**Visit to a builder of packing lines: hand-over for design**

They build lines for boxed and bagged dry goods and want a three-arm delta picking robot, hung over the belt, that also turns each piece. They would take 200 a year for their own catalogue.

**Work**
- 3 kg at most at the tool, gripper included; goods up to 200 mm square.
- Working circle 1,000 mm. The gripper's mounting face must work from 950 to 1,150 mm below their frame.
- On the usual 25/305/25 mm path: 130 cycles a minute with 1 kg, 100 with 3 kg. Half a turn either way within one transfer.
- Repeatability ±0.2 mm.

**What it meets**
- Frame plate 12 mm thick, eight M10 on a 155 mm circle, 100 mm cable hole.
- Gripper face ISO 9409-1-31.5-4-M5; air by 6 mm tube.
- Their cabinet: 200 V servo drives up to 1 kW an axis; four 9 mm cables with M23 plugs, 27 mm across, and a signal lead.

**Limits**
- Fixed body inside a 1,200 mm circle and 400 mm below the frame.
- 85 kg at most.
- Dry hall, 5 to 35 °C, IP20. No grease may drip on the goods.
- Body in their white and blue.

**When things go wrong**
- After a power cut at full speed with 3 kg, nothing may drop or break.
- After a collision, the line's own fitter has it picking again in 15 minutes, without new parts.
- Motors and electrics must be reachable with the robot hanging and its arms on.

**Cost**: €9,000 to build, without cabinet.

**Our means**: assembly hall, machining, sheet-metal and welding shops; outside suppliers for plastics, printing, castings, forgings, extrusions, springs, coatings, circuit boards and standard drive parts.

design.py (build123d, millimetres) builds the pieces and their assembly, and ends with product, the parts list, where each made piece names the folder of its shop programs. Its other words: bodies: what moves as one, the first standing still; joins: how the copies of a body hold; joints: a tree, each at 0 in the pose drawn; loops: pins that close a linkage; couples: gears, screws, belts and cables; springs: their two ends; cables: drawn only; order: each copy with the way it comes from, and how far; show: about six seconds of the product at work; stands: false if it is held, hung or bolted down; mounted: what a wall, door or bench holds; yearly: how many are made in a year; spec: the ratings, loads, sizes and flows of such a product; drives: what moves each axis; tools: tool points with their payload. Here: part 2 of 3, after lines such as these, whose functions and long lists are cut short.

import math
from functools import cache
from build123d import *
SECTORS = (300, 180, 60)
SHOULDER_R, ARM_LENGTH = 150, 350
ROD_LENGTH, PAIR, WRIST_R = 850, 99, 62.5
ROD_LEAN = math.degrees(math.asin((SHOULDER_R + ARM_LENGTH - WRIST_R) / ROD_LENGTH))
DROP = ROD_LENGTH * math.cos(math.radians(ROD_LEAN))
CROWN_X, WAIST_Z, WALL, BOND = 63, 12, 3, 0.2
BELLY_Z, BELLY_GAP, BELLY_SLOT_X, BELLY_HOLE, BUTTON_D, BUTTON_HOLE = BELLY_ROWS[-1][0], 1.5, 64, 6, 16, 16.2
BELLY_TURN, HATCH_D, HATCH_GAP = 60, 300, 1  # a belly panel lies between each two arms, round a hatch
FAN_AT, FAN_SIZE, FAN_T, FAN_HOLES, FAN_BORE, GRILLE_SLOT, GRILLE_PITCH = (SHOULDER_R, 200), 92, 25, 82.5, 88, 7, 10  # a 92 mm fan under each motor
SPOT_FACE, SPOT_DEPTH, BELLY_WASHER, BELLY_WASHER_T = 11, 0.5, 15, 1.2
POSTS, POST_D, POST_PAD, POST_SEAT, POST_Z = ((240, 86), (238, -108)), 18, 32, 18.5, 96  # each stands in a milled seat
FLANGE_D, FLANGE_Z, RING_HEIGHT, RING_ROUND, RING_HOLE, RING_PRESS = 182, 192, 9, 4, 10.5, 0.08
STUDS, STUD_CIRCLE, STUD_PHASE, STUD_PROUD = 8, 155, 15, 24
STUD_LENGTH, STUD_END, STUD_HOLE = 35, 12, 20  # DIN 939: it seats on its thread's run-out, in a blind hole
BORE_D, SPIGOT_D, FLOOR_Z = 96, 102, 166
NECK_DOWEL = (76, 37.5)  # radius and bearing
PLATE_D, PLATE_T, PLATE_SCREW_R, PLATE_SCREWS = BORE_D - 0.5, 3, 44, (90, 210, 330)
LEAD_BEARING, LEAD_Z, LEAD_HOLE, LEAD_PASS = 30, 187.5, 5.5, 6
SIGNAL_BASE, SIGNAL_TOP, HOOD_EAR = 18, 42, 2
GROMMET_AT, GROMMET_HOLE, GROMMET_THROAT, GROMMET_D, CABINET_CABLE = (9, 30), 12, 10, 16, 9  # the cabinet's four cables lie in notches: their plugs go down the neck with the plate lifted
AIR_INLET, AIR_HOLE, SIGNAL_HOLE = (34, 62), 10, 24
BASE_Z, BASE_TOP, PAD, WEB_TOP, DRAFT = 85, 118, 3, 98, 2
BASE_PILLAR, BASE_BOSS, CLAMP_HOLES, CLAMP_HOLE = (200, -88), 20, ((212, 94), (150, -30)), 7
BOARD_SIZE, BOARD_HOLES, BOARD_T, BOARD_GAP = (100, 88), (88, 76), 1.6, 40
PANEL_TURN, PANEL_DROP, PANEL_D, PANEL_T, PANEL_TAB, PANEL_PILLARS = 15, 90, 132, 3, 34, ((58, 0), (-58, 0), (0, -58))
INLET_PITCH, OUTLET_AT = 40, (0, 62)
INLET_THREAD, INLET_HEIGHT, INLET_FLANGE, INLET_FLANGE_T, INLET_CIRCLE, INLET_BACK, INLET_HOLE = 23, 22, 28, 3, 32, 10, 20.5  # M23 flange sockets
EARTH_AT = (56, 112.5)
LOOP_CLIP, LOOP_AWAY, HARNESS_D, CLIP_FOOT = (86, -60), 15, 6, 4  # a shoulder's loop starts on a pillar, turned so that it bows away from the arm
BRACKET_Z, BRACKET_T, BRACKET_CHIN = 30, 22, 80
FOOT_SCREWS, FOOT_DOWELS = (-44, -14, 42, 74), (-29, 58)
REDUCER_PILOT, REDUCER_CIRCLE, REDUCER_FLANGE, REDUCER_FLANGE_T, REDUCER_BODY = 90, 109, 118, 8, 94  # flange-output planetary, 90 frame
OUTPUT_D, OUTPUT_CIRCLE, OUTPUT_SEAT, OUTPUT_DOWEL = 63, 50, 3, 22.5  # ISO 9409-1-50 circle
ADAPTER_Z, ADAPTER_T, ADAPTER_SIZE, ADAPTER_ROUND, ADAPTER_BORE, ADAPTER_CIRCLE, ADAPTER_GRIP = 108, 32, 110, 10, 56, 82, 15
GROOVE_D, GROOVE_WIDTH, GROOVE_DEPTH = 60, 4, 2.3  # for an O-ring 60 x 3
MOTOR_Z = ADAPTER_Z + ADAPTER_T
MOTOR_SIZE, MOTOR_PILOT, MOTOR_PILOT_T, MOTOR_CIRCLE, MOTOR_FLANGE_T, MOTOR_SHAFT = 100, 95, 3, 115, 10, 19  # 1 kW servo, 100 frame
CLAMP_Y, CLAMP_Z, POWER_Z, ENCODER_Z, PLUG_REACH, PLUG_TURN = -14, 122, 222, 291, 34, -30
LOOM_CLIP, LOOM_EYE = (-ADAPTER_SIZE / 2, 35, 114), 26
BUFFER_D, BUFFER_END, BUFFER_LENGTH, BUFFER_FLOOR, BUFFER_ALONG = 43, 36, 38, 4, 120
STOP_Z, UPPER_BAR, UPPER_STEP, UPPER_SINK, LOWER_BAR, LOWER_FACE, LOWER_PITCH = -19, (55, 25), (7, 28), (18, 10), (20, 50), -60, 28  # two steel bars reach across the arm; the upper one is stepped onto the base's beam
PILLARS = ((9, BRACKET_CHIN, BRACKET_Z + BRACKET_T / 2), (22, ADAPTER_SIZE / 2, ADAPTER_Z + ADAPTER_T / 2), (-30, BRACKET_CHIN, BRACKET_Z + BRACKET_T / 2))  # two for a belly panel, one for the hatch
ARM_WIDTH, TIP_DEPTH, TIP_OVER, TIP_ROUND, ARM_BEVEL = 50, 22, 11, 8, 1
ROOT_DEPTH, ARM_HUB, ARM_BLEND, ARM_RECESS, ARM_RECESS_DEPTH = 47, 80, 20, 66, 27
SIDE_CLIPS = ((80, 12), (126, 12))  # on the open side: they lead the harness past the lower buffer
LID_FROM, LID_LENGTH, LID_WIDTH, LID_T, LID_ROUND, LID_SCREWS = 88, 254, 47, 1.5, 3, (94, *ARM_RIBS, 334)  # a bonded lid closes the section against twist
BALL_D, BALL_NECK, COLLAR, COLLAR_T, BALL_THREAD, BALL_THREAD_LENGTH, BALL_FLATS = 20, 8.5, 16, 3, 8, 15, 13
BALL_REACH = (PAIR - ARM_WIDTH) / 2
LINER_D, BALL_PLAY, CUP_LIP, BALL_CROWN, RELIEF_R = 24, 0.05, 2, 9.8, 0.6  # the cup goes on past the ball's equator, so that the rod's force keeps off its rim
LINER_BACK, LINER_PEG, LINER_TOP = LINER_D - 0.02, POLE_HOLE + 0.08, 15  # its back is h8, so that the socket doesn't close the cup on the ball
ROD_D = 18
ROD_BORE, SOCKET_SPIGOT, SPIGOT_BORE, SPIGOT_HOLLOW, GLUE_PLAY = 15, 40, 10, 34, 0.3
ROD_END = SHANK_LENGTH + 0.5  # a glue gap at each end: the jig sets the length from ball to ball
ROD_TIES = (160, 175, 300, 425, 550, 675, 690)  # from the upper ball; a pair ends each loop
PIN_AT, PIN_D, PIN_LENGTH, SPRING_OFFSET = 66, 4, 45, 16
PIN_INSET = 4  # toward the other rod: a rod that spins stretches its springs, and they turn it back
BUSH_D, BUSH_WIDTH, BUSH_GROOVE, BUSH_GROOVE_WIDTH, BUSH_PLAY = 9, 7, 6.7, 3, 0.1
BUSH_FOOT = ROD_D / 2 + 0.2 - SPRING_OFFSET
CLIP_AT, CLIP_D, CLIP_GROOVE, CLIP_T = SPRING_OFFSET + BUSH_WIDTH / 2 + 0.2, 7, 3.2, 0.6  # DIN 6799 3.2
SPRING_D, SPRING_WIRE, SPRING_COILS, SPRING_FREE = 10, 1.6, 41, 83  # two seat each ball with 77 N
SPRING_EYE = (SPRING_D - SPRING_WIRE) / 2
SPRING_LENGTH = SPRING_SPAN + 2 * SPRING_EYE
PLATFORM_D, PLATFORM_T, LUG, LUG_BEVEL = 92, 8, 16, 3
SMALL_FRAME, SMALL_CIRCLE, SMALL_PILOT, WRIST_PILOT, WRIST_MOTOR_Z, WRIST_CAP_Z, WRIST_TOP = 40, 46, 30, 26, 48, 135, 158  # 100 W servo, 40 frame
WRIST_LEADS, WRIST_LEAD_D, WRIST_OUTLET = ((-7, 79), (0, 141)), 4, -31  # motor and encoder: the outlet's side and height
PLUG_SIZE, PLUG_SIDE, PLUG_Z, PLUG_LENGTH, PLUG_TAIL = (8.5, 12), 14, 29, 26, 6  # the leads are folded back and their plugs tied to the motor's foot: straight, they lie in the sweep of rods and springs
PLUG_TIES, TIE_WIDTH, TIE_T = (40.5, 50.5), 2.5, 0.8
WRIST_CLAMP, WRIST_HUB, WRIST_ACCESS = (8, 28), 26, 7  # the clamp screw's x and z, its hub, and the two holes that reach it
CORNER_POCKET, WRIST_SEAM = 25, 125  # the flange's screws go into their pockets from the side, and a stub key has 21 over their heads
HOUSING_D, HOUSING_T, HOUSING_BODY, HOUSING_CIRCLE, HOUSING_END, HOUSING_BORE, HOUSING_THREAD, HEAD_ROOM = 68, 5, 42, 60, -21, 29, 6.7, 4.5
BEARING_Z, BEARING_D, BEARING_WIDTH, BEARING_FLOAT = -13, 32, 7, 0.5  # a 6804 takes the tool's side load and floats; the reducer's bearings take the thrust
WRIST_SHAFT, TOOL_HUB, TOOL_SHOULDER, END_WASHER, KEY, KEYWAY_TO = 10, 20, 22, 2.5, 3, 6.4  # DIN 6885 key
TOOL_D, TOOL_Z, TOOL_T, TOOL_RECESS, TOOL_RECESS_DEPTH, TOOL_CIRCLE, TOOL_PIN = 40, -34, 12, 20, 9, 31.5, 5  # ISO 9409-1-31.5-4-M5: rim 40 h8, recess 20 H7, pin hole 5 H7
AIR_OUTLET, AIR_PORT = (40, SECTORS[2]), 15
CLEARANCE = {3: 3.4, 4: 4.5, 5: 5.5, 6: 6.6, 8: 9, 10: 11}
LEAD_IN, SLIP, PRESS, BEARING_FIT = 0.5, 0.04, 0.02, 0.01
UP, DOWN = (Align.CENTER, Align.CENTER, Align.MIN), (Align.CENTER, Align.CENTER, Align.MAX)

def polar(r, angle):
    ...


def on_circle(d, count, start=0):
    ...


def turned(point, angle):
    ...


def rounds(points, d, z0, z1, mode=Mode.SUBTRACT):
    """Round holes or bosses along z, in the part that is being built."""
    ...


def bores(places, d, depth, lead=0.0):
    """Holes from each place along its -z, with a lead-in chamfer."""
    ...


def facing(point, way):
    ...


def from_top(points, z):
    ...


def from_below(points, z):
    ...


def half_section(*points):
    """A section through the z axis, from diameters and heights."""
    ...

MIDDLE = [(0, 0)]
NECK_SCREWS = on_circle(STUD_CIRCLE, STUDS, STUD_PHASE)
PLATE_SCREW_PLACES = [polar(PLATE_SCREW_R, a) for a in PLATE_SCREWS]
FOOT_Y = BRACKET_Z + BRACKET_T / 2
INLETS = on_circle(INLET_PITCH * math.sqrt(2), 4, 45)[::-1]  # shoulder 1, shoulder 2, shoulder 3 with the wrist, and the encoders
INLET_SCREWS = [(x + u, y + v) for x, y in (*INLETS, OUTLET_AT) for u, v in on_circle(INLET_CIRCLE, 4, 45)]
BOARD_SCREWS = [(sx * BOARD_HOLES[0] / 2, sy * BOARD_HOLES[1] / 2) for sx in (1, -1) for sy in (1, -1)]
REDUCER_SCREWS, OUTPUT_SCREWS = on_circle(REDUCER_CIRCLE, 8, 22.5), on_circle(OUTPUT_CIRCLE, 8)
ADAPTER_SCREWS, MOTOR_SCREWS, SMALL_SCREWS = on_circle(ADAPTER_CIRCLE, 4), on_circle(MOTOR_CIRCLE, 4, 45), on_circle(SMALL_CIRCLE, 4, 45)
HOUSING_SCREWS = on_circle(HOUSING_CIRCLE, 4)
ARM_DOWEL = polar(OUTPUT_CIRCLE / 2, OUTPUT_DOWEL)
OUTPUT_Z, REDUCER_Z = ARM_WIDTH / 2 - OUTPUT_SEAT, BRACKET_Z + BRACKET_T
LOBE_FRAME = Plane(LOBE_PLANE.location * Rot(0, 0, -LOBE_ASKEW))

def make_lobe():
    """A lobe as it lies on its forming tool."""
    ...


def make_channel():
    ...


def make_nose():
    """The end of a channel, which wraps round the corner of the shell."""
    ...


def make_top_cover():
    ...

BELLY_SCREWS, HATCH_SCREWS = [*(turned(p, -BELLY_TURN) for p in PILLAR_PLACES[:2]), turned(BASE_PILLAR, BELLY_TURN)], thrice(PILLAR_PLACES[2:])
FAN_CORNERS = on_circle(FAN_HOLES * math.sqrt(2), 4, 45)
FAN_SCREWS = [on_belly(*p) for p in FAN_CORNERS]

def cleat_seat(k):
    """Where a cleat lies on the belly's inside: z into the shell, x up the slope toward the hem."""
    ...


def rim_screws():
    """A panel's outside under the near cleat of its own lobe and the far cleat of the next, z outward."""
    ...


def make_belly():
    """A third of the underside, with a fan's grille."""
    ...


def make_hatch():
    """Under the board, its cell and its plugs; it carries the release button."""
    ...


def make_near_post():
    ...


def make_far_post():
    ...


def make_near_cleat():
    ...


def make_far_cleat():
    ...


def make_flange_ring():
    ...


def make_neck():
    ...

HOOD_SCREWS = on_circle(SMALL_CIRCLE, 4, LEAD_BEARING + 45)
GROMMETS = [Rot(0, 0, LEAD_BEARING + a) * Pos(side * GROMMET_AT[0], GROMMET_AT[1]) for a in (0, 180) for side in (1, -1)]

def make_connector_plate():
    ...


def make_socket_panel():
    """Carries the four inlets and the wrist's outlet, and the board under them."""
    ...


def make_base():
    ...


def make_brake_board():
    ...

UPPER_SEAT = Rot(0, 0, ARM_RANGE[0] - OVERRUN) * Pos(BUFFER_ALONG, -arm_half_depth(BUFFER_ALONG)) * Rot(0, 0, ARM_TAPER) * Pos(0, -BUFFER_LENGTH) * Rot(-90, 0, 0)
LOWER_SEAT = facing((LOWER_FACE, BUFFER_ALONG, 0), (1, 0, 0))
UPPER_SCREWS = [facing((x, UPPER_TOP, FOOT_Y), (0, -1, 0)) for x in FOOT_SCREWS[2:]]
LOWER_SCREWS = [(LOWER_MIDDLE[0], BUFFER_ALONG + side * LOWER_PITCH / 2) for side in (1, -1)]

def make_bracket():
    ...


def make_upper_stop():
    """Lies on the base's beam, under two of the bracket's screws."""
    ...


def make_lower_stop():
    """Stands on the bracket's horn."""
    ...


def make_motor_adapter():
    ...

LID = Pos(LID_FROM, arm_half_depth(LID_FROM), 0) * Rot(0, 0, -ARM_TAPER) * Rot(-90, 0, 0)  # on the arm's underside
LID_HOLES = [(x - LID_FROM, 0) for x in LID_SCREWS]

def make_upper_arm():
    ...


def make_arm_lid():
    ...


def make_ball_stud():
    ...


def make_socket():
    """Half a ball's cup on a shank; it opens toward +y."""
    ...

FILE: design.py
def make_liner():
    """The springs keep it shut in between ball and socket; its peg keeps it from turning."""
    cup = BALL_D + BALL_PLAY
    with BuildPart() as liner:
        Sphere(LINER_BACK / 2, arc_size1=0, align=UP)
        Cylinder(LINER_BACK / 2, CUP_LIP, align=DOWN)
        Cylinder(LINER_PEG / 2, LINER_TOP, align=UP)
        chamfer(liner.edges().sort_by(Axis.Z)[-1], LEAD_IN)
        Sphere(cup / 2, arc_size1=0, align=UP, mode=Mode.SUBTRACT)
        bores(from_below(MIDDLE, -CUP_LIP), cup, CUP_LIP, LEAD_IN)
    return liner.part


def make_spring_bush():
    """Rocks on its pin with the spring's hook, between the socket and an E-clip."""
    w, g, bore = BUSH_WIDTH / 2, BUSH_GROOVE_WIDTH / 2, PIN_D + BUSH_PLAY
    section = half_section((bore, BUSH_FOOT + 0.4), (bore + 0.8, BUSH_FOOT), (BUSH_GROOVE, BUSH_FOOT), (BUSH_GROOVE, -w), (BUSH_D, -w), (BUSH_D, -g), (BUSH_GROOVE, -g), (BUSH_GROOVE, g), (BUSH_D, g), (BUSH_D, w), (bore, w))
    with BuildPart() as bush:
        revolve(section)
    return bush.part


def make_spring():
    with BuildPart() as spring:
        rounds(MIDDLE, SPRING_D, SPRING_D - 0.5, SPRING_LENGTH - SPRING_D + 0.5, Mode.ADD)
        rounds(MIDDLE, SPRING_D - 2 * SPRING_WIRE, 0, SPRING_LENGTH)
        with Locations((0, 0, SPRING_EYE), (0, 0, SPRING_LENGTH - SPRING_EYE)):
            Torus(SPRING_EYE, SPRING_WIRE / 2, rotation=(90, 0, 0))
        rounds([(SPRING_EYE, 0)], SPRING_WIRE - 0.2, SPRING_EYE, SPRING_LENGTH - SPRING_EYE, Mode.ADD)
        Box(2 * SPRING_D, 2 * SPRING_D, SPRING_LENGTH, align=UP, mode=Mode.INTERSECT)
    return spring.part


def make_rod():
    return make_ring(ROD_BORE, ROD_D, ROD_END - ROD_LENGTH, -ROD_END)


# ---------------------------------------------------------------- platform and wrist
@cache
def platform_outline():
    with BuildSketch() as outline:
        Circle(PLATFORM_D / 2)
        with PolarLocations(0, 3):
            Rectangle(WRIST_R + LUG / 2, ARM_WIDTH, align=(Align.MIN, Align.CENTER))
        fillet(outline.vertices().filter_by(lambda v: math.hypot(v.X, v.Y) < PLATFORM_D / 2 + 0.1), 6)
    return outline.sketch


STUD_SEATS = [(turned((WRIST_R, side * ARM_WIDTH / 2, 0), a), turned((0, side, 0), a)) for a in (0, 120, 240) for side in (1, -1)]
PLATFORM_TURN = SECTORS[2]
PLATFORM_SCREWS, PLATFORM_THREADS = ([turned(p, -PLATFORM_TURN) for p in places] for places in (SMALL_SCREWS, HOUSING_SCREWS))
PLATFORM_AIR = polar(AIR_OUTLET[0], AIR_OUTLET[1] - PLATFORM_TURN)
CABLE_RODS, CABLE_ARMS = (2, 5), (1, 2)  # the wrist's harness runs down the left arm, the air down the rear one
LUG_CLIPS = [polar(WRIST_R, SECTORS[k] - PLATFORM_TURN) for k in CABLE_ARMS]


def make_platform():
    outline = platform_outline()
    with BuildPart() as platform:
        extrude(outline, amount=PLATFORM_T / 2, both=True)
        with PolarLocations(WRIST_R, 3):
            Box(LUG, ARM_WIDTH, LUG)
        long_edges = platform.edges().filter_by(lambda e: abs(abs(e.center().Z) - LUG / 2) < 0.01 and e.length > LUG + 1)
        chamfer(long_edges, LUG_BEVEL)
        bores(from_top(MIDDLE, PLATFORM_T / 2), WRIST_PILOT, PLATFORM_T, LEAD_IN)
        rounds(PLATFORM_SCREWS, CLEARANCE[4], -LUG, LUG)
        bores(from_below(PLATFORM_SCREWS, -PLATFORM_T / 2), 8, HEAD_ROOM)
        bores(from_below(PLATFORM_THREADS, -PLATFORM_T / 2), 3, HOUSING_THREAD)
        rounds([PLATFORM_AIR, *LUG_CLIPS], 5, -LUG, LUG)
        bores([facing(*seat) for seat in STUD_SEATS], BALL_THREAD, BALL_THREAD_LENGTH + 4)
    return platform.part


HOUSING_TOP, HOUSING_GRIP, HOUSING_SEAT = -PLATFORM_T / 2, -PLATFORM_T / 2 - HOUSING_T, BEARING_Z + BEARING_WIDTH + BEARING_FLOAT


def make_bearing_housing():
    """It has no pilot: the reducer's shaft centres it before its screws are tightened, so that the three bearings lie in line."""
    d, body, c = HOUSING_D, HOUSING_BODY, LEAD_IN
    section = half_section((HOUSING_BORE, HOUSING_TOP), (d - 2 * c, HOUSING_TOP), (d, HOUSING_TOP - c), (d, HOUSING_GRIP + c), (d - 2 * c, HOUSING_GRIP), (body, HOUSING_GRIP), (body, HOUSING_END + c), (body - 2 * c, HOUSING_END),
                           (BEARING_D + 2 * c, HOUSING_END), (BEARING_D + BEARING_FIT, HOUSING_END + c), (BEARING_D + BEARING_FIT, HOUSING_SEAT), (HOUSING_BORE, HOUSING_SEAT))
    with BuildPart() as housing:
        revolve(section)
        rounds(HOUSING_SCREWS, CLEARANCE[3], HOUSING_END, HOUSING_TOP)
    return housing.part


TOOL_RIM = TOOL_D - SLIP / 2  # the middle of h8
TOOL_STEPS = [(TOOL_HUB - 2, 0), (TOOL_HUB + BEARING_FIT, -2), (TOOL_HUB + BEARING_FIT, BEARING_Z), (TOOL_SHOULDER - 0.6, BEARING_Z), (TOOL_SHOULDER, BEARING_Z - 1), (TOOL_SHOULDER, TOOL_Z + TOOL_T)]


def make_tool_flange():
    back, floor, c = TOOL_Z + TOOL_T, TOOL_Z + TOOL_RECESS_DEPTH, LEAD_IN
    section = half_section((WRIST_SHAFT + 2 * c, 0), *TOOL_STEPS, (TOOL_D - 2 * c, back), (TOOL_RIM, back - c), (TOOL_RIM, TOOL_Z + c), (TOOL_D - 2 * c, TOOL_Z),
                           (TOOL_RECESS + 2 * c, TOOL_Z), (TOOL_RECESS, TOOL_Z + c), (TOOL_RECESS, floor), (WRIST_SHAFT, floor), (WRIST_SHAFT, -c))
    with BuildPart() as flange:
        revolve(section)
        Box(KEYWAY_TO, KEY, -floor, align=(Align.MIN, Align.CENTER, Align.MAX), mode=Mode.SUBTRACT)
        bores(from_below(on_circle(TOOL_CIRCLE, 4, 45), TOOL_Z), 5, TOOL_T)
        bores(from_below([(TOOL_CIRCLE / 2, 0)], TOOL_Z), TOOL_PIN, 7)
    return flange.part


# ---------------------------------------------------------------- bought parts
def hex_socket(d, z, depth):
    with Locations((0, 0, z)):
        add(Solid.extrude(Face(Wire.make_polygon(on_circle(d / math.cos(math.pi / 6), 6))), (0, 0, -depth)), mode=Mode.SUBTRACT)


@cache
def make_cap_screw(d, length):
    head, key = {3: (5.5, 2.5), 4: (7, 3), 5: (8.5, 4), 6: (10, 5), 8: (13, 6), 10: (16, 8)}[d]
    section = half_section((0, -length), (d - 1, -length), (d, 0.5 - length), (d, 0), (head, 0), (head, 0.9 * d), (0.9 * head, d), (0, d))
    with BuildPart() as screw:
        revolve(section)
        hex_socket(key, d, 0.55 * d)
    return screw.part


@cache
def make_button_screw(d, length):
    with BuildPart() as screw:
        with BuildSketch(Plane.XZ):
            with BuildLine():
                Polyline((0.38 * d, 0.55 * d), (0, 0.55 * d), (0, -length), (d / 2, -length), (d / 2, 0), (0.95 * d, 0), (0.95 * d, 0.08 * d))
                RadiusArc((0.95 * d, 0.08 * d), (0.38 * d, 0.55 * d), -d)
            make_face()
        revolve(axis=Axis.Z)
        hex_socket(0.6 * d, 0.55 * d, 0.35 * d)
    return screw.part


def make_countersunk_screw(d, length):
    section = half_section((0, -length), (d, -length), (d, -0.62 * d), (2.24 * d, 0), (0, 0))
    with BuildPart() as screw:
        revolve(section)
        hex_socket(0.625 * d, 0, 0.45 * d)
    return screw.part


@cache
def make_set_screw(d, length):
    with BuildPart() as screw:
        Cylinder(d / 2, length, align=DOWN)
        hex_socket(d / 2, 0, 0.39 * length)
    return screw.part


@cache
def make_pin(d, length, align=UP):
    with BuildPart() as pin:
        Cylinder(d / 2, length, align=align)
        chamfer(pin.edges().filter_by(GeomType.CIRCLE), d / 12)
    return pin.part


@cache
def make_ring(bore, outside, z0, z1):
    with BuildPart() as ring:
        rounds(MIDDLE, outside, z0, z1, Mode.ADD)
        rounds(MIDDLE, bore, z0, z1)
    return ring.part


@cache
def make_turned(*points):
    section = half_section(*points)
    with BuildPart() as part:
        revolve(section)
    return part.part


@cache
def make_lock_nut(d, flats, hexagon, height):
    with BuildPart() as nut:
        with BuildSketch():
            RegularPolygon(flats / 2, 6, major_radius=False)
        extrude(amount=hexagon)
        Cylinder(0.47 * flats, height, align=UP)
        rounds(MIDDLE, d, 0, height)
    return nut.part


def make_lip_seal(shaft, outside, width):
    lip = shaft - 0.8
    return make_turned((outside, 0), (outside, width), (outside - 3, width), (outside - 3, 2), (shaft + 4, 2), (shaft + 2, 5), (lip, 5), (lip, 4), (shaft + 3, 0))


@cache
def make_pillar(d, flats, length):
    """A hexagon spacer: a stud up from z = 0, a tapped hole at its far end."""
    with BuildPart() as pillar:
        with BuildSketch():
            RegularPolygon(flats / 2, 6, major_radius=False)
        extrude(amount=-length)
        Cylinder(d / 2, 1.6 * d, align=UP)
        bores(from_below(MIDDLE, -length), d, 2.4 * d)
    return pillar.part


def make_spring_pin():
    half = [(PIN_D, CLIP_AT), (CLIP_GROOVE, CLIP_AT), (CLIP_GROOVE, CLIP_AT + CLIP_T + 0.05), (PIN_D, CLIP_AT + CLIP_T + 0.05), (PIN_D, PIN_LENGTH / 2 - 0.4), (PIN_D - 0.8, PIN_LENGTH / 2), (0, PIN_LENGTH / 2)]
    return make_turned(*((d, -z) for d, z in half[::-1]), *half)


def make_e_clip():
    """It opens toward +x."""
    with BuildPart() as clip:
        rounds(MIDDLE, CLIP_D, 0, CLIP_T, Mode.ADD)
        rounds(MIDDLE, CLIP_GROOVE, 0, CLIP_T)
        Box(CLIP_D, 2.7, CLIP_T, align=(Align.MIN, Align.CENTER, Align.MIN), mode=Mode.SUBTRACT)
    return clip.part


def make_rod_tie():
    """A cable tie round a rod and the harness or tube that lies on it."""
    apart = (ROD_D + HARNESS_D) / 2
    lean = math.degrees(math.acos((ROD_D - HARNESS_D) / 2 / apart))
    with BuildPart() as tie:
        with BuildSketch():
            with Locations((-apart + 4, -ROD_D / 2 + 0.5)):
                Rectangle(4, 4, rotation=lean)
            for grow, mode in ((TIE_T, Mode.ADD), (0, Mode.SUBTRACT)):
                (x0, y0), (x1, y1) = (polar(d / 2 + grow, 180 - lean) for d in (ROD_D, HARNESS_D))
                Polygon((x0, y0), (x1 - apart, y1), (x1 - apart, -y1), (x0, -y0), align=None, mode=mode)
                Circle(ROD_D / 2 + grow, mode=mode)
                with Locations((-apart, 0)):
                    Circle(HARNESS_D / 2 + grow, mode=mode)
        extrude(amount=TIE_WIDTH / 2, both=True)
    return tie.part


def make_fan():
    """It blows along z."""
    with BuildPart() as fan:
        with BuildSketch():
            RectangleRounded(FAN_SIZE, FAN_SIZE, 5)
            Circle(FAN_BORE / 2, mode=Mode.SUBTRACT)
            with Locations(*FAN_CORNERS):
                Circle(CLEARANCE[4] / 2, mode=Mode.SUBTRACT)
        extrude(amount=FAN_T)
        rounds(MIDDLE, 36, 3, FAN_T, Mode.ADD)
        with Locations((0, 0, FAN_T)), PolarLocations(0, 2, 45, 180):
            Box(FAN_BORE + 2, 4, 2.5, align=DOWN)
        with Locations((0, 0, 12)), PolarLocations(28, 7):
            Box(28, 18, 1.2, rotation=(45, 0, 0))
    return fan.part


def make_panel_socket(key):
    """An M23 socket on a square flange, with its key at a bearing."""
    mouth, floor = INLET_THREAD - 4, INLET_HEIGHT - 12
    section = half_section((0, -INLET_BACK), (INLET_HOLE - 0.5, -INLET_BACK), (INLET_HOLE - 0.5, 0), (INLET_THREAD, 0), (INLET_THREAD, INLET_HEIGHT), (mouth, INLET_HEIGHT), (mouth, floor), (0, floor))
    with BuildPart() as socket:
        revolve(section)
        with BuildSketch():
            RectangleRounded(INLET_FLANGE, INLET_FLANGE, 2.5)
            with PolarLocations(INLET_CIRCLE / 2, 4, 45):
                Circle(1.6, mode=Mode.SUBTRACT)
        extrude(amount=INLET_FLANGE_T)
        with Locations((0, 0, floor)), PolarLocations(mouth / 2, 1, key):
            Box(3, 2, 10, align=UP)
    return socket.part


def make_grommet():
    """It slides into a notch with its cable; its tongue, toward +y, closes the throat."""
    lip = 1.5
    with BuildPart() as grommet:
        rounds(MIDDLE, GROMMET_HOLE, -PLATE_T, 0, Mode.ADD)
        for z in (0, -PLATE_T - lip):
            rounds(MIDDLE, GROMMET_D, z, z + lip, Mode.ADD)
        Box(GROMMET_THROAT, 15.5, PLATE_T, align=(Align.CENTER, Align.MIN, Align.MAX))
        rounds(MIDDLE, CABINET_CABLE, -PLATE_T - lip, lip)
    return grommet.part


def make_buffer():
    """A hollow barrel on one screw; it folds outward under a nearly even force."""
    end, bore = BUFFER_END / 2, BUFFER_END / 2 - 8
    with BuildPart() as buffer:
        with BuildSketch(Plane.XZ):
            with BuildLine():
                ThreePointArc((end, 0), (BUFFER_D / 2, BUFFER_LENGTH / 2), (end, BUFFER_LENGTH))
                Line((end, BUFFER_LENGTH), (bore, BUFFER_LENGTH))
                ThreePointArc((bore, BUFFER_LENGTH), (BUFFER_D / 2 - 8, BUFFER_LENGTH / 2), (bore, BUFFER_FLOOR))
                Polyline((bore, BUFFER_FLOOR), (4.1, BUFFER_FLOOR), (4.1, 0), (end, 0))
            make_face()
        revolve(axis=Axis.Z)
    return buffer.part


def make_air_outlet():
    """A swivelling push-in elbow; the tube comes in along x."""
    port = facing((AIR_PORT, 0, (LUG - PLATFORM_T + HARNESS_D) / 2 + CLIP_FOOT), (1, 0, 0))
    with BuildPart() as elbow:
        with BuildSketch():
            RegularPolygon(5, 6, major_radius=False)
        extrude(amount=4)
        rounds(MIDDLE, 5, -4, 0, Mode.ADD)
        rounds(MIDDLE, 8, 0, port.position.Z, Mode.ADD)
        with Locations(port):
            Cylinder(5.25, AIR_PORT + 5, align=DOWN)
        bores([port], HARNESS_D, AIR_PORT - 3)
        bores([port], 3, AIR_PORT + 2)
        rounds(MIDDLE, 2.5, -4, port.position.Z)
    return elbow.part


def make_plug_tie():
    """A cable tie round a flange of the wrist's drive and the two plugs that stand against it."""
    with BuildPart() as tie:
        with BuildSketch():
            with Locations((0, SMALL_FRAME / 2 + 2)):
                Rectangle(4, 4)
            for grow, mode in ((TIE_T, Mode.ADD), (0, Mode.SUBTRACT)):
                RectangleRounded(SMALL_FRAME + 2 * grow, SMALL_FRAME + 2 * grow, 3 + grow, mode=mode)
                Rectangle(SMALL_FRAME / 2 + PLUG_SIZE[0] + grow, SMALL_FRAME + 2 * grow, align=(Align.MAX, Align.CENTER), mode=mode)
        extrude(amount=TIE_WIDTH / 2, both=True)
    return tie.part


def make_o_ring():
    with BuildPart() as ring:
        Torus((GROOVE_D + 3) / 2, 1.5)
    return ring.part


@cache
def make_cable_clip(eye):
    """A nylon eye on an M5 stud; the cables run along x."""
    with BuildPart() as clip:
        with BuildSketch(Plane.YZ):
            Rectangle(10, CLIP_FOOT, align=(Align.CENTER, Align.MAX))
            with Locations((0, -CLIP_FOOT - eye / 2)):
                Circle(eye / 2 + 1.5)
                Circle(eye / 2, mode=Mode.SUBTRACT)
        extrude(amount=5, both=True)
        rounds(MIDDLE, 5, 0, 8, Mode.ADD)
    return clip.part


def make_earth_lug():
    with BuildPart() as lug:
        Cylinder(5, 1, align=UP)
        Box(16, 5, 1, align=(Align.MIN, Align.CENTER, Align.MIN))
        with Locations((12, 0, 2)):
            Box(8, 5, 4)
        Cylinder(2.65, 1, align=UP, mode=Mode.SUBTRACT)
    return lug.part


def make_reducer_housing():
    back = REDUCER_Z + REDUCER_FLANGE_T
    section = half_section((78, BRACKET_Z), (REDUCER_PILOT - SLIP - 2, BRACKET_Z), (REDUCER_PILOT - SLIP, BRACKET_Z + 1), (REDUCER_PILOT - SLIP, REDUCER_Z), (REDUCER_FLANGE, REDUCER_Z), (REDUCER_FLANGE, back),
                           (REDUCER_BODY, back), (REDUCER_BODY, ADAPTER_Z), (ADAPTER_BORE - SLIP, ADAPTER_Z), (ADAPTER_BORE - SLIP, ADAPTER_Z + 4), (42, ADAPTER_Z + 4), (42, 99), (70, 99), (70, 64), (78, 64))
    with BuildPart() as housing:
        revolve(section)
        rounds(REDUCER_SCREWS, CLEARANCE[5], REDUCER_Z, back)
        bores(from_top(ADAPTER_SCREWS, ADAPTER_Z), 5, 13)
    return housing.part


def make_reducer_output():
    """Output flange and planet carrier."""
    section = half_section((0, OUTPUT_Z + 6), (31.5, OUTPUT_Z + 6), (31.5, OUTPUT_Z), (OUTPUT_D - SLIP - 1, OUTPUT_Z), (OUTPUT_D - SLIP, OUTPUT_Z + 0.5), (OUTPUT_D - SLIP, 37), (60, 37), (60, 64),
                           (66, 64), (66, 97), (31, 97), (31, 79), (13, 79), (13, 65), (0, 65))
    with BuildPart() as output:
        revolve(section)
        bores(from_below(OUTPUT_SCREWS, OUTPUT_Z), 6, 13)
        bores(from_below([ARM_DOWEL], OUTPUT_Z), 5, 7)
    return output.part


def make_reducer_input():
    """Sun pinion and slit clamp hub."""
    section = half_section((0, 66), (12, 66), (12, 80), (30, 80), (30, CLAMP_Z - 8), (44, CLAMP_Z - 8), (44, CLAMP_Z + 8), (MOTOR_SHAFT, CLAMP_Z + 8), (MOTOR_SHAFT, 84), (0, 84))
    with BuildPart() as hub:
        revolve(section)
        with Locations((0, 0, CLAMP_Z)):
            Box(1.5, 30, 16, align=(Align.CENTER, Align.MAX, Align.CENTER), mode=Mode.SUBTRACT)
        clamp = facing((26, CLAMP_Y, CLAMP_Z), (1, 0, 0))
        for d, depth in ((10.5, 20), (CLEARANCE[6], 26), (6, 52)):
            bores([clamp], d, depth)
    return hub.part


def servo_frame(size, circle, relief, z0, z1):
    """A servo's square body, relieved at the corners for its screws."""
    with BuildSketch(Plane.XY.offset(z0)) as frame:
        Rectangle(size, size)
        for x, y in on_circle(circle, 4, 45):
            with Locations((x + math.copysign(relief, x), y + math.copysign(relief, y))):
                RectangleRounded(4 * relief, 4 * relief, relief, mode=Mode.SUBTRACT)
    return Solid.extrude(frame.sketch.face(), (0, 0, z1 - z0))


def make_motor_housing():
    body = servo_frame(MOTOR_SIZE, MOTOR_CIRCLE, 7.5, MOTOR_Z + MOTOR_FLANGE_T, 275)
    room = half_section((0, 130), (26, 130), (26, 140), (47, 140), (47, 154), (86, 154), (86, 232), (47, 232), (47, 248), (82, 248), (82, 272), (12, 272), (12, 280), (0, 280))
    with BuildPart() as housing:
        with BuildSketch(Plane.XY.offset(MOTOR_Z)):
            RectangleRounded(MOTOR_SIZE, MOTOR_SIZE, 8)
        extrude(amount=MOTOR_FLANGE_T)
        rounds(MIDDLE, MOTOR_PILOT - SLIP, MOTOR_Z - MOTOR_PILOT_T, MOTOR_Z, Mode.ADD)
        add(body)
        revolve(room, mode=Mode.SUBTRACT)
        rounds(MOTOR_SCREWS, CLEARANCE[8], MOTOR_Z, MOTOR_Z + MOTOR_FLANGE_T)
        with Locations(facing((-MOTOR_SIZE / 2, 0, POWER_Z), (-1, 0, 0))):
            Box(30, 30, 4, align=UP)
            Cylinder(11.5, 18, align=UP)
    return housing.part


def make_encoder_cover():
    with BuildPart() as cover:
        rounds(MIDDLE, 84, 275, 306, Mode.ADD)
        fillet(cover.edges().sort_by(Axis.Z)[-1], 5)
        with Locations(facing((-30, 0, ENCODER_Z), (-1, 0, 0))):
            Box(22, 22, 14, align=UP)
            Cylinder(8.5, 26, align=UP)
        rounds(MIDDLE, 74, 275, 303)
    return cover.part


@cache
def make_angle_plug(thread):
    """A keyed right-angle plug. Its coupling nut takes 10 of the socket's thread along z; the cable leaves along x."""
    with BuildPart() as plug:
        Cylinder(thread / 2 + 2, 14, align=UP)
        Cylinder(thread / 2, 24 + thread / 2 + 1, align=UP)
        with Locations(facing((0, 0, 24), (1, 0, 0))):
            Cylinder(thread / 2 - 1, PLUG_REACH, align=UP)
        Cylinder(thread / 2, 10, align=UP, mode=Mode.SUBTRACT)
    return plug.part


def end_cap(z0, z1):
    """The black cap of a 40 mm unit, with its outlet toward -x and four small screws."""
    with BuildPart() as cap:
        add(servo_frame(SMALL_FRAME - 2, SMALL_CIRCLE, 3.8, z0, z1))
        chamfer(cap.edges().group_by(Axis.Z)[-1], 1)
        with Locations((-SMALL_FRAME / 2 + 2, 0, z0)):
            Box(13, 22, z1 - z0, align=(Align.MAX, Align.CENTER, Align.MIN))
        for end, size in ((-1, 6), (0, 2.5)):
            chamfer(cap.edges().filter_by(Axis.Y).group_by(Axis.X)[0].sort_by(Axis.Z)[end], size)
        for x, y in ((15, 9), (-15, -9), (-9, 15), (9, -15)):
            rounds([(x, y)], 5, z1 - 2, z1)
            rounds([(x, y)], 3.8, z1 - 2, z1 - 0.3, Mode.ADD)
            with Locations((x, y)):
                hex_socket(1.5, z1, 1.5)
    return cap.part


def make_signal_connector():
    """The hood: two of the socket's four screws pass through its ears."""
    cap = end_cap(SIGNAL_BASE, SIGNAL_TOP).rotate(Axis.Z, 180)
    with BuildPart() as hood:
        add(cap)
        rounds(MIDDLE, SIGNAL_HOLE - 0.2, SIGNAL_BASE - 12, SIGNAL_BASE, Mode.ADD)
        rounds(SMALL_SCREWS[::2], 8, SIGNAL_BASE, SIGNAL_BASE + HOOD_EAR, Mode.ADD)
        rounds(SMALL_SCREWS[::2], CLEARANCE[3], SIGNAL_BASE, SIGNAL_BASE + HOOD_EAR)
    return hood.part


def make_signal_socket():
    with BuildPart() as socket:
        with Locations((SMALL_FRAME / 2, 0, 0)):
            Box(11, 21, SIGNAL_BASE - 5, align=(Align.MIN, Align.CENTER, Align.MIN))
        chamfer(socket.edges().filter_by(Axis.Y).group_by(Axis.X)[-1].sort_by(Axis.Z)[-1], 8)
        with BuildSketch():
            RectangleRounded(SMALL_FRAME, SMALL_FRAME, 4)
        extrude(amount=SIGNAL_BASE)
        rounds(MIDDLE, SIGNAL_HOLE - 1, -10, 0, Mode.ADD)
        bores(from_top(MIDDLE, SIGNAL_BASE), SIGNAL_HOLE, 12.5, LEAD_IN)
        rounds(SMALL_SCREWS, CLEARANCE[3], 0, SIGNAL_BASE)
    return socket.part


def make_lead_plug(length, tail, mated=False):
    """A white eight-way plug along z, or a mated pair; a tail grips each lead's sheath."""
    with BuildPart() as plug:
        Box(*PLUG_SIZE, length, align=UP)
        with Locations((0, PLUG_SIZE[1] / 2, length / 2)):
            Box(4, 3, length * 0.6)
        rounds(MIDDLE, tail, -PLUG_TAIL, length + PLUG_TAIL if mated else 0, Mode.ADD)
        if not mated:
            with Locations((0, 0, length)), GridLocations(3, 3, 2, 4):
                Box(2, 2, 3, align=DOWN, mode=Mode.SUBTRACT)
    return plug.part


def make_wrist_reducer():
    foot = PLATFORM_T / 2
    room = half_section((0, 0), (12.1, 0), (12.1, 8), (28, 8), (28, WRIST_MOTOR_Z - 3), (SMALL_PILOT, WRIST_MOTOR_Z - 3), (SMALL_PILOT, WRIST_MOTOR_Z), (0, WRIST_MOTOR_Z))
    with BuildPart() as housing:
        for z, height in ((foot, 8), (WRIST_MOTOR_Z - 10, 10)):
            with BuildSketch(Plane.XY.offset(z)):
                RectangleRounded(SMALL_FRAME, SMALL_FRAME, 3)
            extrude(amount=height)
        rounds(MIDDLE, SMALL_FRAME - 2, foot, WRIST_MOTOR_Z, Mode.ADD)
        rounds(MIDDLE, WRIST_PILOT - SLIP, foot - 2, foot, Mode.ADD)
        revolve(room, mode=Mode.SUBTRACT)
        rounds(SMALL_SCREWS, 4, foot, WRIST_MOTOR_Z)
        bores([facing((way * WRIST_CLAMP[0], -SMALL_FRAME / 2, WRIST_CLAMP[1]), (0, -1, 0)) for way in (1, -1)], WRIST_ACCESS, SMALL_FRAME / 2)
    return housing.part

WRIST_SHAFT_END = TOOL_Z + TOOL_RECESS_DEPTH + 1
KEY_AT = Pos(KEYWAY_TO - 0.2 - KEY / 2, 0, WRIST_SHAFT_END / 2)


def make_key():
    with BuildPart() as key:
        Box(KEY, KEY, 16)
    return key.part


def make_wrist_output():
    section, key = half_section((4, WRIST_SHAFT_END), (WRIST_SHAFT - 0.02, WRIST_SHAFT_END), (WRIST_SHAFT - 0.02, 0), (12, 0), (12, 8.1), (26, 8.1), (26, 19), (7, 19), (7, 11), (0, 11), (0, WRIST_SHAFT_END + 11), (4, WRIST_SHAFT_END + 11)), make_key()
    with BuildPart() as output:
        revolve(section)
        add(KEY_AT * key, mode=Mode.SUBTRACT)
    return output.part


def make_wrist_input():
    """Sun pinion and slit clamp hub; the clamp holds 6 Nm."""
    x, z = WRIST_CLAMP
    section = half_section((0, 12), (6, 12), (6, 20), (12, 20), (12, z - 4), (WRIST_HUB, z - 4), (WRIST_HUB, z + 6), (8, z + 6), (8, 22), (0, 22))
    with BuildPart() as hub:
        revolve(section)
        with Locations((0, 0, z - 4)):
            Box(WRIST_HUB, 1, 10, align=(Align.MIN, Align.CENTER, Align.MIN), mode=Mode.SUBTRACT)
        for d, depth in ((6, WRIST_HUB / 2 - 3.5), (CLEARANCE[3], WRIST_HUB / 2), (3, WRIST_HUB)):
            bores([facing((x, -WRIST_HUB / 2, z), (0, -1, 0))], d, depth)
    return hub.part


def make_wrist_motor():
    flange, back = WRIST_MOTOR_Z + 5, -SMALL_FRAME / 2
    waist, cap = servo_frame(SMALL_FRAME, SMALL_CIRCLE, 3.8, flange, flange + CORNER_POCKET), end_cap(WRIST_CAP_Z, WRIST_TOP)
    room = half_section((0, 40), (8.1, 40), (8.1, 57.9), (19, 57.9), (19, 122.1), (8.1, 122.1), (8.1, 146), (0, 146))
    with BuildPart() as motor:
        with Locations((back, 0, 62)):
            Box(back - WRIST_OUTLET, 22, 56, align=(Align.MAX, Align.CENTER, Align.MIN))
        chamfer(motor.edges().filter_by(Axis.Y).group_by(Axis.X)[0].sort_by(Axis.Z)[-1], 8)
        with Locations((back - 1, 11, 82), (back - 1, -11, 82)):
            Box(8, 2, 24, align=(Align.MAX, Align.CENTER, Align.MIN), mode=Mode.SUBTRACT)
        for z0, z1 in ((WRIST_MOTOR_Z, flange), (flange + CORNER_POCKET, WRIST_CAP_Z)):
            with BuildSketch(Plane.XY.offset(z0)):
                RectangleRounded(SMALL_FRAME, SMALL_FRAME, 3)
            extrude(amount=z1 - z0)
        rounds(MIDDLE, SMALL_PILOT - SLIP, WRIST_MOTOR_Z - 2.5, WRIST_MOTOR_Z, Mode.ADD)
        add([waist, cap])
        revolve(room, mode=Mode.SUBTRACT)
        rounds(SMALL_SCREWS, CLEARANCE[4], WRIST_MOTOR_Z, flange)
        with BuildSketch(Plane.XY.offset(WRIST_SEAM)):  # the rear shield's seam, and its four sunk screws
            Rectangle(SMALL_FRAME + 1, SMALL_FRAME + 1)
            RectangleRounded(SMALL_FRAME - 0.8, SMALL_FRAME - 0.8, 2.6, mode=Mode.SUBTRACT)
        extrude(amount=0.6, mode=Mode.SUBTRACT)
        rounds(SMALL_SCREWS, 5.5, WRIST_CAP_Z - 2, WRIST_CAP_Z)
        rounds(SMALL_SCREWS, 4.5, WRIST_CAP_Z - 2, WRIST_CAP_Z + 0.5, Mode.ADD)
        for place in SMALL_SCREWS:
            with Locations(place):
                hex_socket(2, WRIST_CAP_Z + 0.5, 1.5)
    return motor.part


# ---------------------------------------------------------------- places
TOP = Pos(0, 0, DROP - TOOL_Z)
SECTOR = [TOP * Rot(0, 0, a) for a in SECTORS]
BASE = SECTOR[2]
DRIVE = [s * Pos(SHOULDER_R, 0, 0) * Rot(-90, 0, 0) for s in SECTOR]
ROD = [s * Pos(SHOULDER_R + ARM_LENGTH, side * PAIR / 2, 0) * Rot(0, ROD_LEAN, 0) for s in SECTOR for side in (-1, 1)]
SOCKET = [rod * Rot(0, 0, 180 * (k % 2)) * end for k, rod in enumerate(ROD) for end in (Pos(), Pos(0, 0, -ROD_LENGTH) * Rot(0, 180, 0))]
SPRING = [rod * Pos(x, PIN_INSET, z) * Rot(-90, 0, 0) for rod in ROD[::2] for z in (-PIN_AT, PIN_AT - ROD_LENGTH) for x in (SPRING_OFFSET, -SPRING_OFFSET)]
WRIST = TOP * Pos(0, 0, -DROP)
PLATFORM = WRIST * Rot(0, 0, PLATFORM_TURN)
FLIP = Rot(180, 0, 0)
FLOOR, PANEL = TOP * Pos(0, 0, FLOOR_Z), TOP * Rot(0, 0, PANEL_TURN)
PANEL_Z, LONG_PILLAR = BASE_Z - PANEL_DROP, -BELLY_Z - WALL - PILLARS[1][1]
BOARD = PANEL * Pos(0, 0, PANEL_Z - PANEL_T - BOARD_GAP) * FLIP
BELLY, FAN = [s * Rot(0, 0, BELLY_TURN) for s in SECTOR], [s * Pos(*FAN_AT, BELLY_Z + WALL) for s in SECTOR]
BELLY_SEATS = [p * Pos(0, 0, -SPOT_DEPTH) for p in from_below(BELLY_SCREWS, BELLY_Z) + rim_screws()]
HARNESS_PLUG = PANEL * Pos(*OUTLET_AT, PANEL_Z + INLET_HEIGHT - 10) * Rot(0, 0, SECTORS[CABLE_ARMS[0]] - PANEL_TURN)
LID_PLACES = [LID * p for p in from_top(LID_HOLES, LID_T)]
# The clips of harness and tube on base, arm and platform; x is the way down the linkage.
BASE_CLIP, ARM_CLIPS = Pos(*LOOP_CLIP, BASE_Z + PAD - LONG_PILLAR) * Rot(0, 0, -LOOP_AWAY), from_top(SIDE_CLIPS, -ARM_WIDTH / 2) + [p * FLIP for p in LID_PLACES[1:]]
PLATFORM_CLIP = Pos(WRIST_R, 0, LUG / 2 - DROP) * Rot(0, 180, 0)
PLUGS = [Location(Plane((-x, 0, z), x_dir=(0, *polar(1, -90 - PLUG_TURN)), z_dir=(-1, 0, 0))) for x, z in ((58, POWER_Z), (46, ENCODER_Z))]
LEAD_PLUGS = [WRIST * Pos(-(SMALL_FRAME + PLUG_SIZE[0]) / 2, side * PLUG_SIDE, PLUG_Z) * Rot(0, 0, 90 + 90 * side) for side in (-1, 1)]
PIN_ENDS = [Location(Plane((0, PIN_INSET, -PIN_AT), x_dir=(0, 0, 1), z_dir=(way, 0, 0))) for way in (1, -1)]


def each(frames, places):
    return [frame * place for frame in frames for place in places]


if __name__ == "__main__":
    lobe, channel, nose, near_post, far_post = make_lobe(), make_channel(), make_nose(), make_near_post(), make_far_post()
    bracket, adapter, arm, ball_stud = make_bracket(), make_motor_adapter(), make_upper_arm(), make_ball_stud()
    belly, near_cleat, far_cleat, fan = make_belly(), make_near_cleat(), make_far_cleat(), make_fan()
    upper_stop, lower_stop, lid = make_upper_stop(), make_lower_stop(), make_arm_lid()
    socket, liner, bush, spring, rod = make_socket(), make_liner(), make_spring_bush(), make_spring(), make_rod()
    reducer, output, clamp_hub, motor, encoder_cover, o_ring = make_reducer_housing(), make_reducer_output(), make_reducer_input(), make_motor_housing(), make_encoder_cover(), make_o_ring()
    rotor = make_turned((0, 85), (MOTOR_SHAFT, 85), (MOTOR_SHAFT, 138), (19.94, 138), (19.94, 154.1), (28, 154.1), (28, 166), (50, 166), (50, 224), (28, 224), (28, 231.9), (19.94, 231.9), (19.94, 268), (9, 268), (9, 294), (0, 294))
    buffer, spring_pin, e_clip, rod_tie, plug_tie = make_buffer(), make_spring_pin(), make_e_clip(), make_rod_tie(), make_plug_tie()
    grommet, belly_washer = make_grommet(), make_ring(5.3, BELLY_WASHER, 0, BELLY_WASHER_T)
    end_washer = make_turned((4.5, 0), (14, 0), (14, -END_WASHER), (9, -END_WASHER), (4.5, 2.25 - END_WASHER))
    air_inlet = make_turned((6, -14), (AIR_HOLE, -14), (AIR_HOLE, 0), (13, 0), (13, 3), (10, 3), (10, 6), (6, 6))
    button = make_turned((0, -4), (12, -4), (12, -2), (19, -2), (19, 0), (BUTTON_D, 0), (BUTTON_D, 24), (0, 24))
    assembly = Compound(children=[
        BASE * make_base(),  # Base-1
        TOP * make_neck(),  # Neck-1
        TOP * Pos(*polar(*NECK_DOWEL), BASE_TOP - 12) * make_pin(8, 24),  # Neck dowel-1
        *[TOP * p * make_cap_screw(10, 50) for p in from_below(NECK_SCREWS, BASE_Z)],  # Neck screw
        TOP * make_flange_ring(),  # Flange ring-1
        *[TOP * p * make_pin(10, STUD_LENGTH + STUD_END, DOWN) for p in from_top(NECK_SCREWS, FLANGE_Z + STUD_PROUD)],  # Stud
        FLOOR * Pos(0, 0, -PLATE_T) * make_connector_plate(),  # Connector plate-1
        *[FLOOR * p * make_button_screw(4, 10) for p in from_top(PLATE_SCREW_PLACES, 0)],  # Plate screw
        FLOOR * Rot(0, 0, LEAD_BEARING) * make_signal_connector(),  # Signal connector-1
        FLOOR * Rot(0, 0, LEAD_BEARING) * make_signal_socket(),  # Signal socket-1
        *[FLOOR * p * make_cap_screw(3, 25) for p in from_top(HOOD_SCREWS[::2], SIGNAL_BASE + HOOD_EAR) + from_top(HOOD_SCREWS[1::2], SIGNAL_BASE)],  # Connector screw
        TOP * Rot(0, 0, LEAD_BEARING) * Pos(FLANGE_D / 2, 0, LEAD_Z) * Rot(0, 90, 0) * make_lead_plug(14, LEAD_HOLE + 0.08),  # Signal plug-1
        *[FLOOR * p * grommet for p in GROMMETS],  # Grommet
        FLOOR * Pos(*polar(*AIR_INLET)) * air_inlet,  # Air inlet-1
        *[PANEL * p * make_pillar(5, 8, PANEL_DROP) for p in from_top(PANEL_PILLARS, BASE_Z)],  # Panel pillar
        PANEL * Pos(0, 0, PANEL_Z - PANEL_T) * make_socket_panel(),  # Socket panel-1
        *[PANEL * p * make_cap_screw(5, 10) for p in from_below(PANEL_PILLARS, PANEL_Z - PANEL_T)],  # Panel screw
        PANEL * Pos(*INLETS[0], PANEL_Z) * make_panel_socket(0),  # Power socket-1
        PANEL * Pos(*INLETS[1], PANEL_Z) * make_panel_socket(80),  # Second power socket-1
        PANEL * Pos(*INLETS[2], PANEL_Z) * make_panel_socket(120),  # Mixed socket-1
        PANEL * Pos(*INLETS[3], PANEL_Z) * make_panel_socket(20),  # Encoder socket-1
        PANEL * Pos(*OUTLET_AT, PANEL_Z) * make_panel_socket(165),  # Harness coupling-1
        *[PANEL * p * make_cap_screw(3, 8) for p in from_top(INLET_SCREWS, PANEL_Z + INLET_FLANGE_T)],  # Inlet screw
        HARNESS_PLUG * make_angle_plug(INLET_THREAD),  # Harness plug-1
        *[PANEL * p * make_pillar(3, 5.5, BOARD_GAP) for p in from_top(BOARD_SCREWS, PANEL_Z - PANEL_T)],  # Board pillar
        BOARD * make_brake_board(),  # Brake board-1
        *[BOARD * p * make_button_screw(3, 6) for p in from_top(BOARD_SCREWS, BOARD_T)],  # Board screw
        BASE * Pos(*polar(*EARTH_AT), BASE_Z) * FLIP * make_ring(5.3, 10, 0, 0.6),  # Earth washer-1
        BASE * Pos(*polar(*EARTH_AT), BASE_Z - 0.6) * Rot(0, 0, EARTH_AT[1]) * FLIP * make_earth_lug(),  # Earth lug-1
        BASE * Pos(*polar(*EARTH_AT), BASE_Z - 1.6) * FLIP * make_cap_screw(5, 10),  # Earth screw-1
        *[d * Pos(*LOOM_CLIP) * Rot(0, 90, 0) * make_cable_clip(LOOM_EYE) for d in DRIVE],  # Loom clip

        *[s * LOBE_FRAME.location * lobe for s in SECTOR],  # Lobe
        *[s * channel for s in SECTOR],  # Channel
        *[s * nose for s in SECTOR],  # Nose
        BASE * make_top_cover(),  # Top cover-1
        *[s * Pos(*POSTS[0], POST_Z) * near_post for s in SECTOR],  # Near post
        *[s * Pos(*POSTS[1], POST_Z) * far_post for s in SECTOR],  # Far post
        *[s * cleat_seat(0) * near_cleat for s in SECTOR],  # Near cleat
        *[s * cleat_seat(1) * far_cleat for s in SECTOR],  # Far cleat
        *[p * make_ring(5, 6, -8, 0) for p in each(SECTOR, [*from_below(POSTS, POST_Z), cleat_seat(0) * FLIP, cleat_seat(1) * FLIP])],  # Insert
        *[p * make_ring(5.3, 10, 0, 1) for p in each(SECTOR, from_below(POSTS, BASE_Z + PAD))],  # Post washer
        *[p * make_cap_screw(5, 20) for p in each(SECTOR, from_below(POSTS, BASE_Z + PAD - 1))],  # Post screw
        *[b * belly for b in BELLY],  # Belly
        *[d * facing(p, (0, -1, 0)) * make_pillar(5, 8, -BELLY_Z - WALL - BRACKET_CHIN) for d in DRIVE for p in PILLARS[::2]],  # Short pillar
        *[d * facing(PILLARS[1], (0, -1, 0)) * make_pillar(5, 8, LONG_PILLAR) for d in DRIVE],  # Long pillar
        *[SECTOR[k] * Pos(*LOOP_CLIP, BASE_Z + PAD) * make_pillar(5, 8, LONG_PILLAR) for k in CABLE_ARMS],  # Long pillar
        *[s * Pos(*BASE_PILLAR, BASE_Z) * make_pillar(5, 8, BASE_Z - BELLY_Z - WALL) for s in SECTOR],  # Base pillar
        *[p * belly_washer for p in each(BELLY, BELLY_SEATS) + each([BASE], from_below(HATCH_SCREWS, BELLY_Z))],  # Belly washer
        *[p * Pos(0, 0, BELLY_WASHER_T) * make_button_screw(5, 12) for p in each(BELLY, BELLY_SEATS)],  # Belly screw
        *[p * fan for p in FAN],  # Fan
        *[p * make_ring(4.3, 9, 0, 0.8) for p in each(BELLY, from_below(FAN_SCREWS, BELLY_Z + SPOT_DEPTH))],  # Fan washer
        *[p * make_button_screw(4, 35) for p in each(BELLY, from_below(FAN_SCREWS, BELLY_Z + SPOT_DEPTH - 0.8))],  # Fan screw
        *[p * make_lock_nut(4, 7, 3.2, 5) for p in each(FAN, from_top(FAN_CORNERS, FAN_T))],  # Fan nut
        BASE * Pos(0, 0, BELLY_Z) * make_hatch(),  # Hatch-1
        *[BASE * p * make_button_screw(5, 12) for p in from_below(HATCH_SCREWS, BELLY_Z - BELLY_WASHER_T)],  # Hatch screw
        TOP * Pos(0, 0, BELLY_Z) * button,  # Release button-1
        TOP * Pos(0, 0, BELLY_Z + WALL) * make_ring(BUTTON_D, 21, 0, 3),  # Button nut-1

        *[d * bracket for d in DRIVE],  # Bracket
        *[p * make_pin(8, 24) for p in each(DRIVE, [facing((x, 12 - BASE_Z, FOOT_Y), (0, -1, 0)) for x in FOOT_DOWELS])],  # Bracket dowel
        *[p * make_cap_screw(10, 50) for p in each(DRIVE, [facing((x, -BASE_TOP, FOOT_Y), (0, -1, 0)) for x in FOOT_SCREWS[:2]])],  # Bracket screw
        *[d * upper_stop for d in DRIVE],  # Upper stop
        *[p * Pos(0, 0, -UPPER_SINK[1]) * make_cap_screw(10, 60) for p in each(DRIVE, UPPER_SCREWS)],  # Long bracket screw
        *[d * lower_stop for d in DRIVE],  # Lower stop
        *[p * make_cap_screw(10, 70) for p in each(DRIVE, from_below(LOWER_SCREWS, STOP_Z))],  # Stop screw
        *[p * buffer for p in each(DRIVE, (UPPER_SEAT, LOWER_SEAT))],  # Buffer
        *[p * Pos(0, 0, BUFFER_FLOOR) * make_cap_screw(8, 16) for p in each(DRIVE, (UPPER_SEAT, LOWER_SEAT))],  # Buffer screw
        *[d * reducer for d in DRIVE],  # Reducer housing
        *[d * output for d in DRIVE],  # Reducer output
        *[d * clamp_hub for d in DRIVE],  # Reducer input
        *[d * Pos(0, 0, BRACKET_Z) * make_lip_seal(OUTPUT_D, 78, 6) for d in DRIVE],  # Output seal
        *[d * Pos(0, 0, z) * make_ring(60.06, 78, 0, 10) for d in DRIVE for z in (37.05, 53.95)],  # Output bearing
        *[d * make_ring(30.06, 42, 102, 109) for d in DRIVE],  # Input bearing
        *[p * make_cap_screw(5, 20) for p in each(DRIVE, from_top(REDUCER_SCREWS, REDUCER_Z + REDUCER_FLANGE_T))],  # Reducer screw
        *[d * facing((6, CLAMP_Y, CLAMP_Z), (1, 0, 0)) * make_cap_screw(6, 20) for d in DRIVE],  # Clamp screw
        *[d * adapter for d in DRIVE],  # Motor adapter
        *[p * make_cap_screw(5, 25) for p in each(DRIVE, from_top(ADAPTER_SCREWS, ADAPTER_Z + ADAPTER_GRIP))],  # Adapter screw
        *[d * facing((ADAPTER_SIZE / 2, CLAMP_Y, CLAMP_Z), (1, 0, 0)) * make_set_screw(12, 12) for d in DRIVE],  # Access plug
        *[d * Pos(0, 0, MOTOR_Z - MOTOR_PILOT_T - 0.1 - GROOVE_DEPTH + 1.5) * o_ring for d in DRIVE],  # O-ring
        *[d * motor for d in DRIVE],  # Motor housing
        *[d * make_ring(51, 86, 162, 228) for d in DRIVE],  # Motor stator
        *[d * rotor for d in DRIVE],  # Motor rotor
        *[d * Pos(0, 0, z) * make_ring(20, 47, 0, 14) for d in DRIVE for z in (MOTOR_Z, 232)],  # Motor bearing
        *[d * make_ring(20.4, 82, 250, 272) for d in DRIVE],  # Motor brake
        *[d * make_ring(9.2, 48, 275, 297) for d in DRIVE],  # Motor encoder
        *[d * encoder_cover for d in DRIVE],  # Encoder cover
        *[p * make_cap_screw(8, 25) for p in each(DRIVE, from_top(MOTOR_SCREWS, MOTOR_Z + MOTOR_FLANGE_T))],  # Motor screw
        *[d * PLUGS[0] * make_angle_plug(23) for d in DRIVE],  # Power plug
        *[d * PLUGS[1] * make_angle_plug(17) for d in DRIVE],  # Encoder plug

        *[d * arm for d in DRIVE],  # Upper arm
        *[d * Pos(*ARM_DOWEL, OUTPUT_Z - 10) * make_pin(5, 16) for d in DRIVE],  # Arm dowel
        *[p * make_cap_screw(6, 30) for p in each(DRIVE, from_below(OUTPUT_SCREWS, ARM_RECESS_DEPTH - ARM_WIDTH / 2))],  # Arm screw
        *[d * LID * lid for d in DRIVE],  # Arm lid
        *[p * make_button_screw(5, 8) for p in each(DRIVE, LID_PLACES[:1]) + each(DRIVE[:1], LID_PLACES[1:])],  # Lid screw
        *[DRIVE[k] * p * make_cable_clip(HARNESS_D) for k in CABLE_ARMS for p in ARM_CLIPS],  # Arm clip
        *[SECTOR[k] * p * make_cable_clip(HARNESS_D) for p in (BASE_CLIP, PLATFORM_CLIP) for k in CABLE_ARMS],  # Harness clamp
        *[p * ball_stud for p in each(DRIVE, (Pos(ARM_LENGTH, 0, PAIR / 2), Pos(ARM_LENGTH, 0, -PAIR / 2) * FLIP))],  # Ball stud
        *[PLATFORM * facing(*seat) * Pos(0, 0, BALL_REACH) * ball_stud for seat in STUD_SEATS],  # Ball stud
        *[p * rod for p in ROD],  # Rod
        *[ROD[k] * Pos(0, 0, -along) * Rot(0, 0, 180) * rod_tie for k in CABLE_RODS for along in ROD_TIES],  # Rod tie
        *[p * socket for p in SOCKET],  # Socket
        *[p * Rot(90, 0, 0) * liner for p in SOCKET],  # Liner
        *[p * PIN_ENDS[0] * spring_pin for p in SOCKET],  # Spring pin
        *[p * Pos(0, 0, SPRING_OFFSET) * bush for p in each(SOCKET, PIN_ENDS)],  # Spring bush
        *[p * Pos(0, 0, CLIP_AT) * e_clip for p in each(SOCKET, PIN_ENDS)],  # E-clip
        *[p * Pos(0, 0, -SPRING_EYE) * Rot(0, 0, 90) * spring for p in SPRING],  # Spring

        PLATFORM * make_platform(),  # Platform-1
        WRIST * make_wrist_reducer(),  # Wrist reducer-1
        WRIST * make_wrist_output(),  # Wrist output-1
        WRIST * make_wrist_input(),  # Wrist input-1
        WRIST * facing((WRIST_CLAMP[0], -3.5, WRIST_CLAMP[1]), (0, -1, 0)) * make_cap_screw(3, 10),  # Wrist clamp screw-1
        *[WRIST * p * make_cap_screw(4, 10) for p in from_below(SMALL_SCREWS, HEAD_ROOM - PLATFORM_T / 2)],  # Wrist reducer screw
        WRIST * make_wrist_motor(),  # Wrist motor-1
        WRIST * make_turned((0, WRIST_MOTOR_Z - 25), (8, WRIST_MOTOR_Z - 25), (8, 58), (18, 58), (18, 122), (8, 122), (8, 145), (0, 145)),  # Wrist rotor-1
        *[WRIST * p * make_cap_screw(4, 12) for p in from_top(SMALL_SCREWS, WRIST_MOTOR_Z + 5)],  # Wrist motor screw
        LEAD_PLUGS[0] * make_lead_plug(PLUG_LENGTH, WRIST_LEAD_D + 2, True),  # Motor lead plug-1
        LEAD_PLUGS[1] * make_lead_plug(PLUG_LENGTH, WRIST_LEAD_D + 2, True),  # Encoder lead plug-1
        *[WRIST * Pos(0, 0, z) * plug_tie for z in PLUG_TIES],  # Plug tie
        WRIST * make_bearing_housing(),  # Bearing housing-1
        *[WRIST * p * make_cap_screw(3, 10) for p in from_below(HOUSING_SCREWS, HOUSING_GRIP)],  # Housing screw
        WRIST * Pos(0, 0, BEARING_Z) * make_ring(23.86, BEARING_D, 0, BEARING_WIDTH),  # Tool bearing outer-1
        WRIST * Pos(0, 0, BEARING_Z) * make_ring(TOOL_HUB, 23.8, 0, BEARING_WIDTH),  # Tool bearing inner-1
        WRIST * Pos(0, 0, HOUSING_END + 0.5) * make_lip_seal(TOOL_SHOULDER, BEARING_D + 0.2, 7),  # Tool seal-1
        WRIST * KEY_AT * make_key(),  # Key-1
        WRIST * make_tool_flange(),  # Tool flange-1
        WRIST * Pos(0, 0, TOOL_Z + TOOL_RECESS_DEPTH) * end_washer,  # End washer-1
        WRIST * Pos(0, 0, TOOL_Z + TOOL_RECESS_DEPTH - END_WASHER) * FLIP * make_countersunk_screw(4, 12),  # End screw-1
        WRIST * Pos(*polar(*AIR_OUTLET), PLATFORM_T / 2) * Rot(0, 0, AIR_OUTLET[1]) * make_air_outlet(),  # Air outlet-1
    ])


# ---------------------------------------------------------------- product
def at(frame, *point):
    return [round(v, 3) for v in (frame * Pos(*point)).position]


def way(frame, *direction):
    return [round(v, 6) for v in ((frame * Pos(*direction)).position - frame.position).normalized()]


def of(name, k, count=1):
    """The k-th set of so many copies."""
    return [f"{name}-{k * count + i + 1}" for i in range(count)]
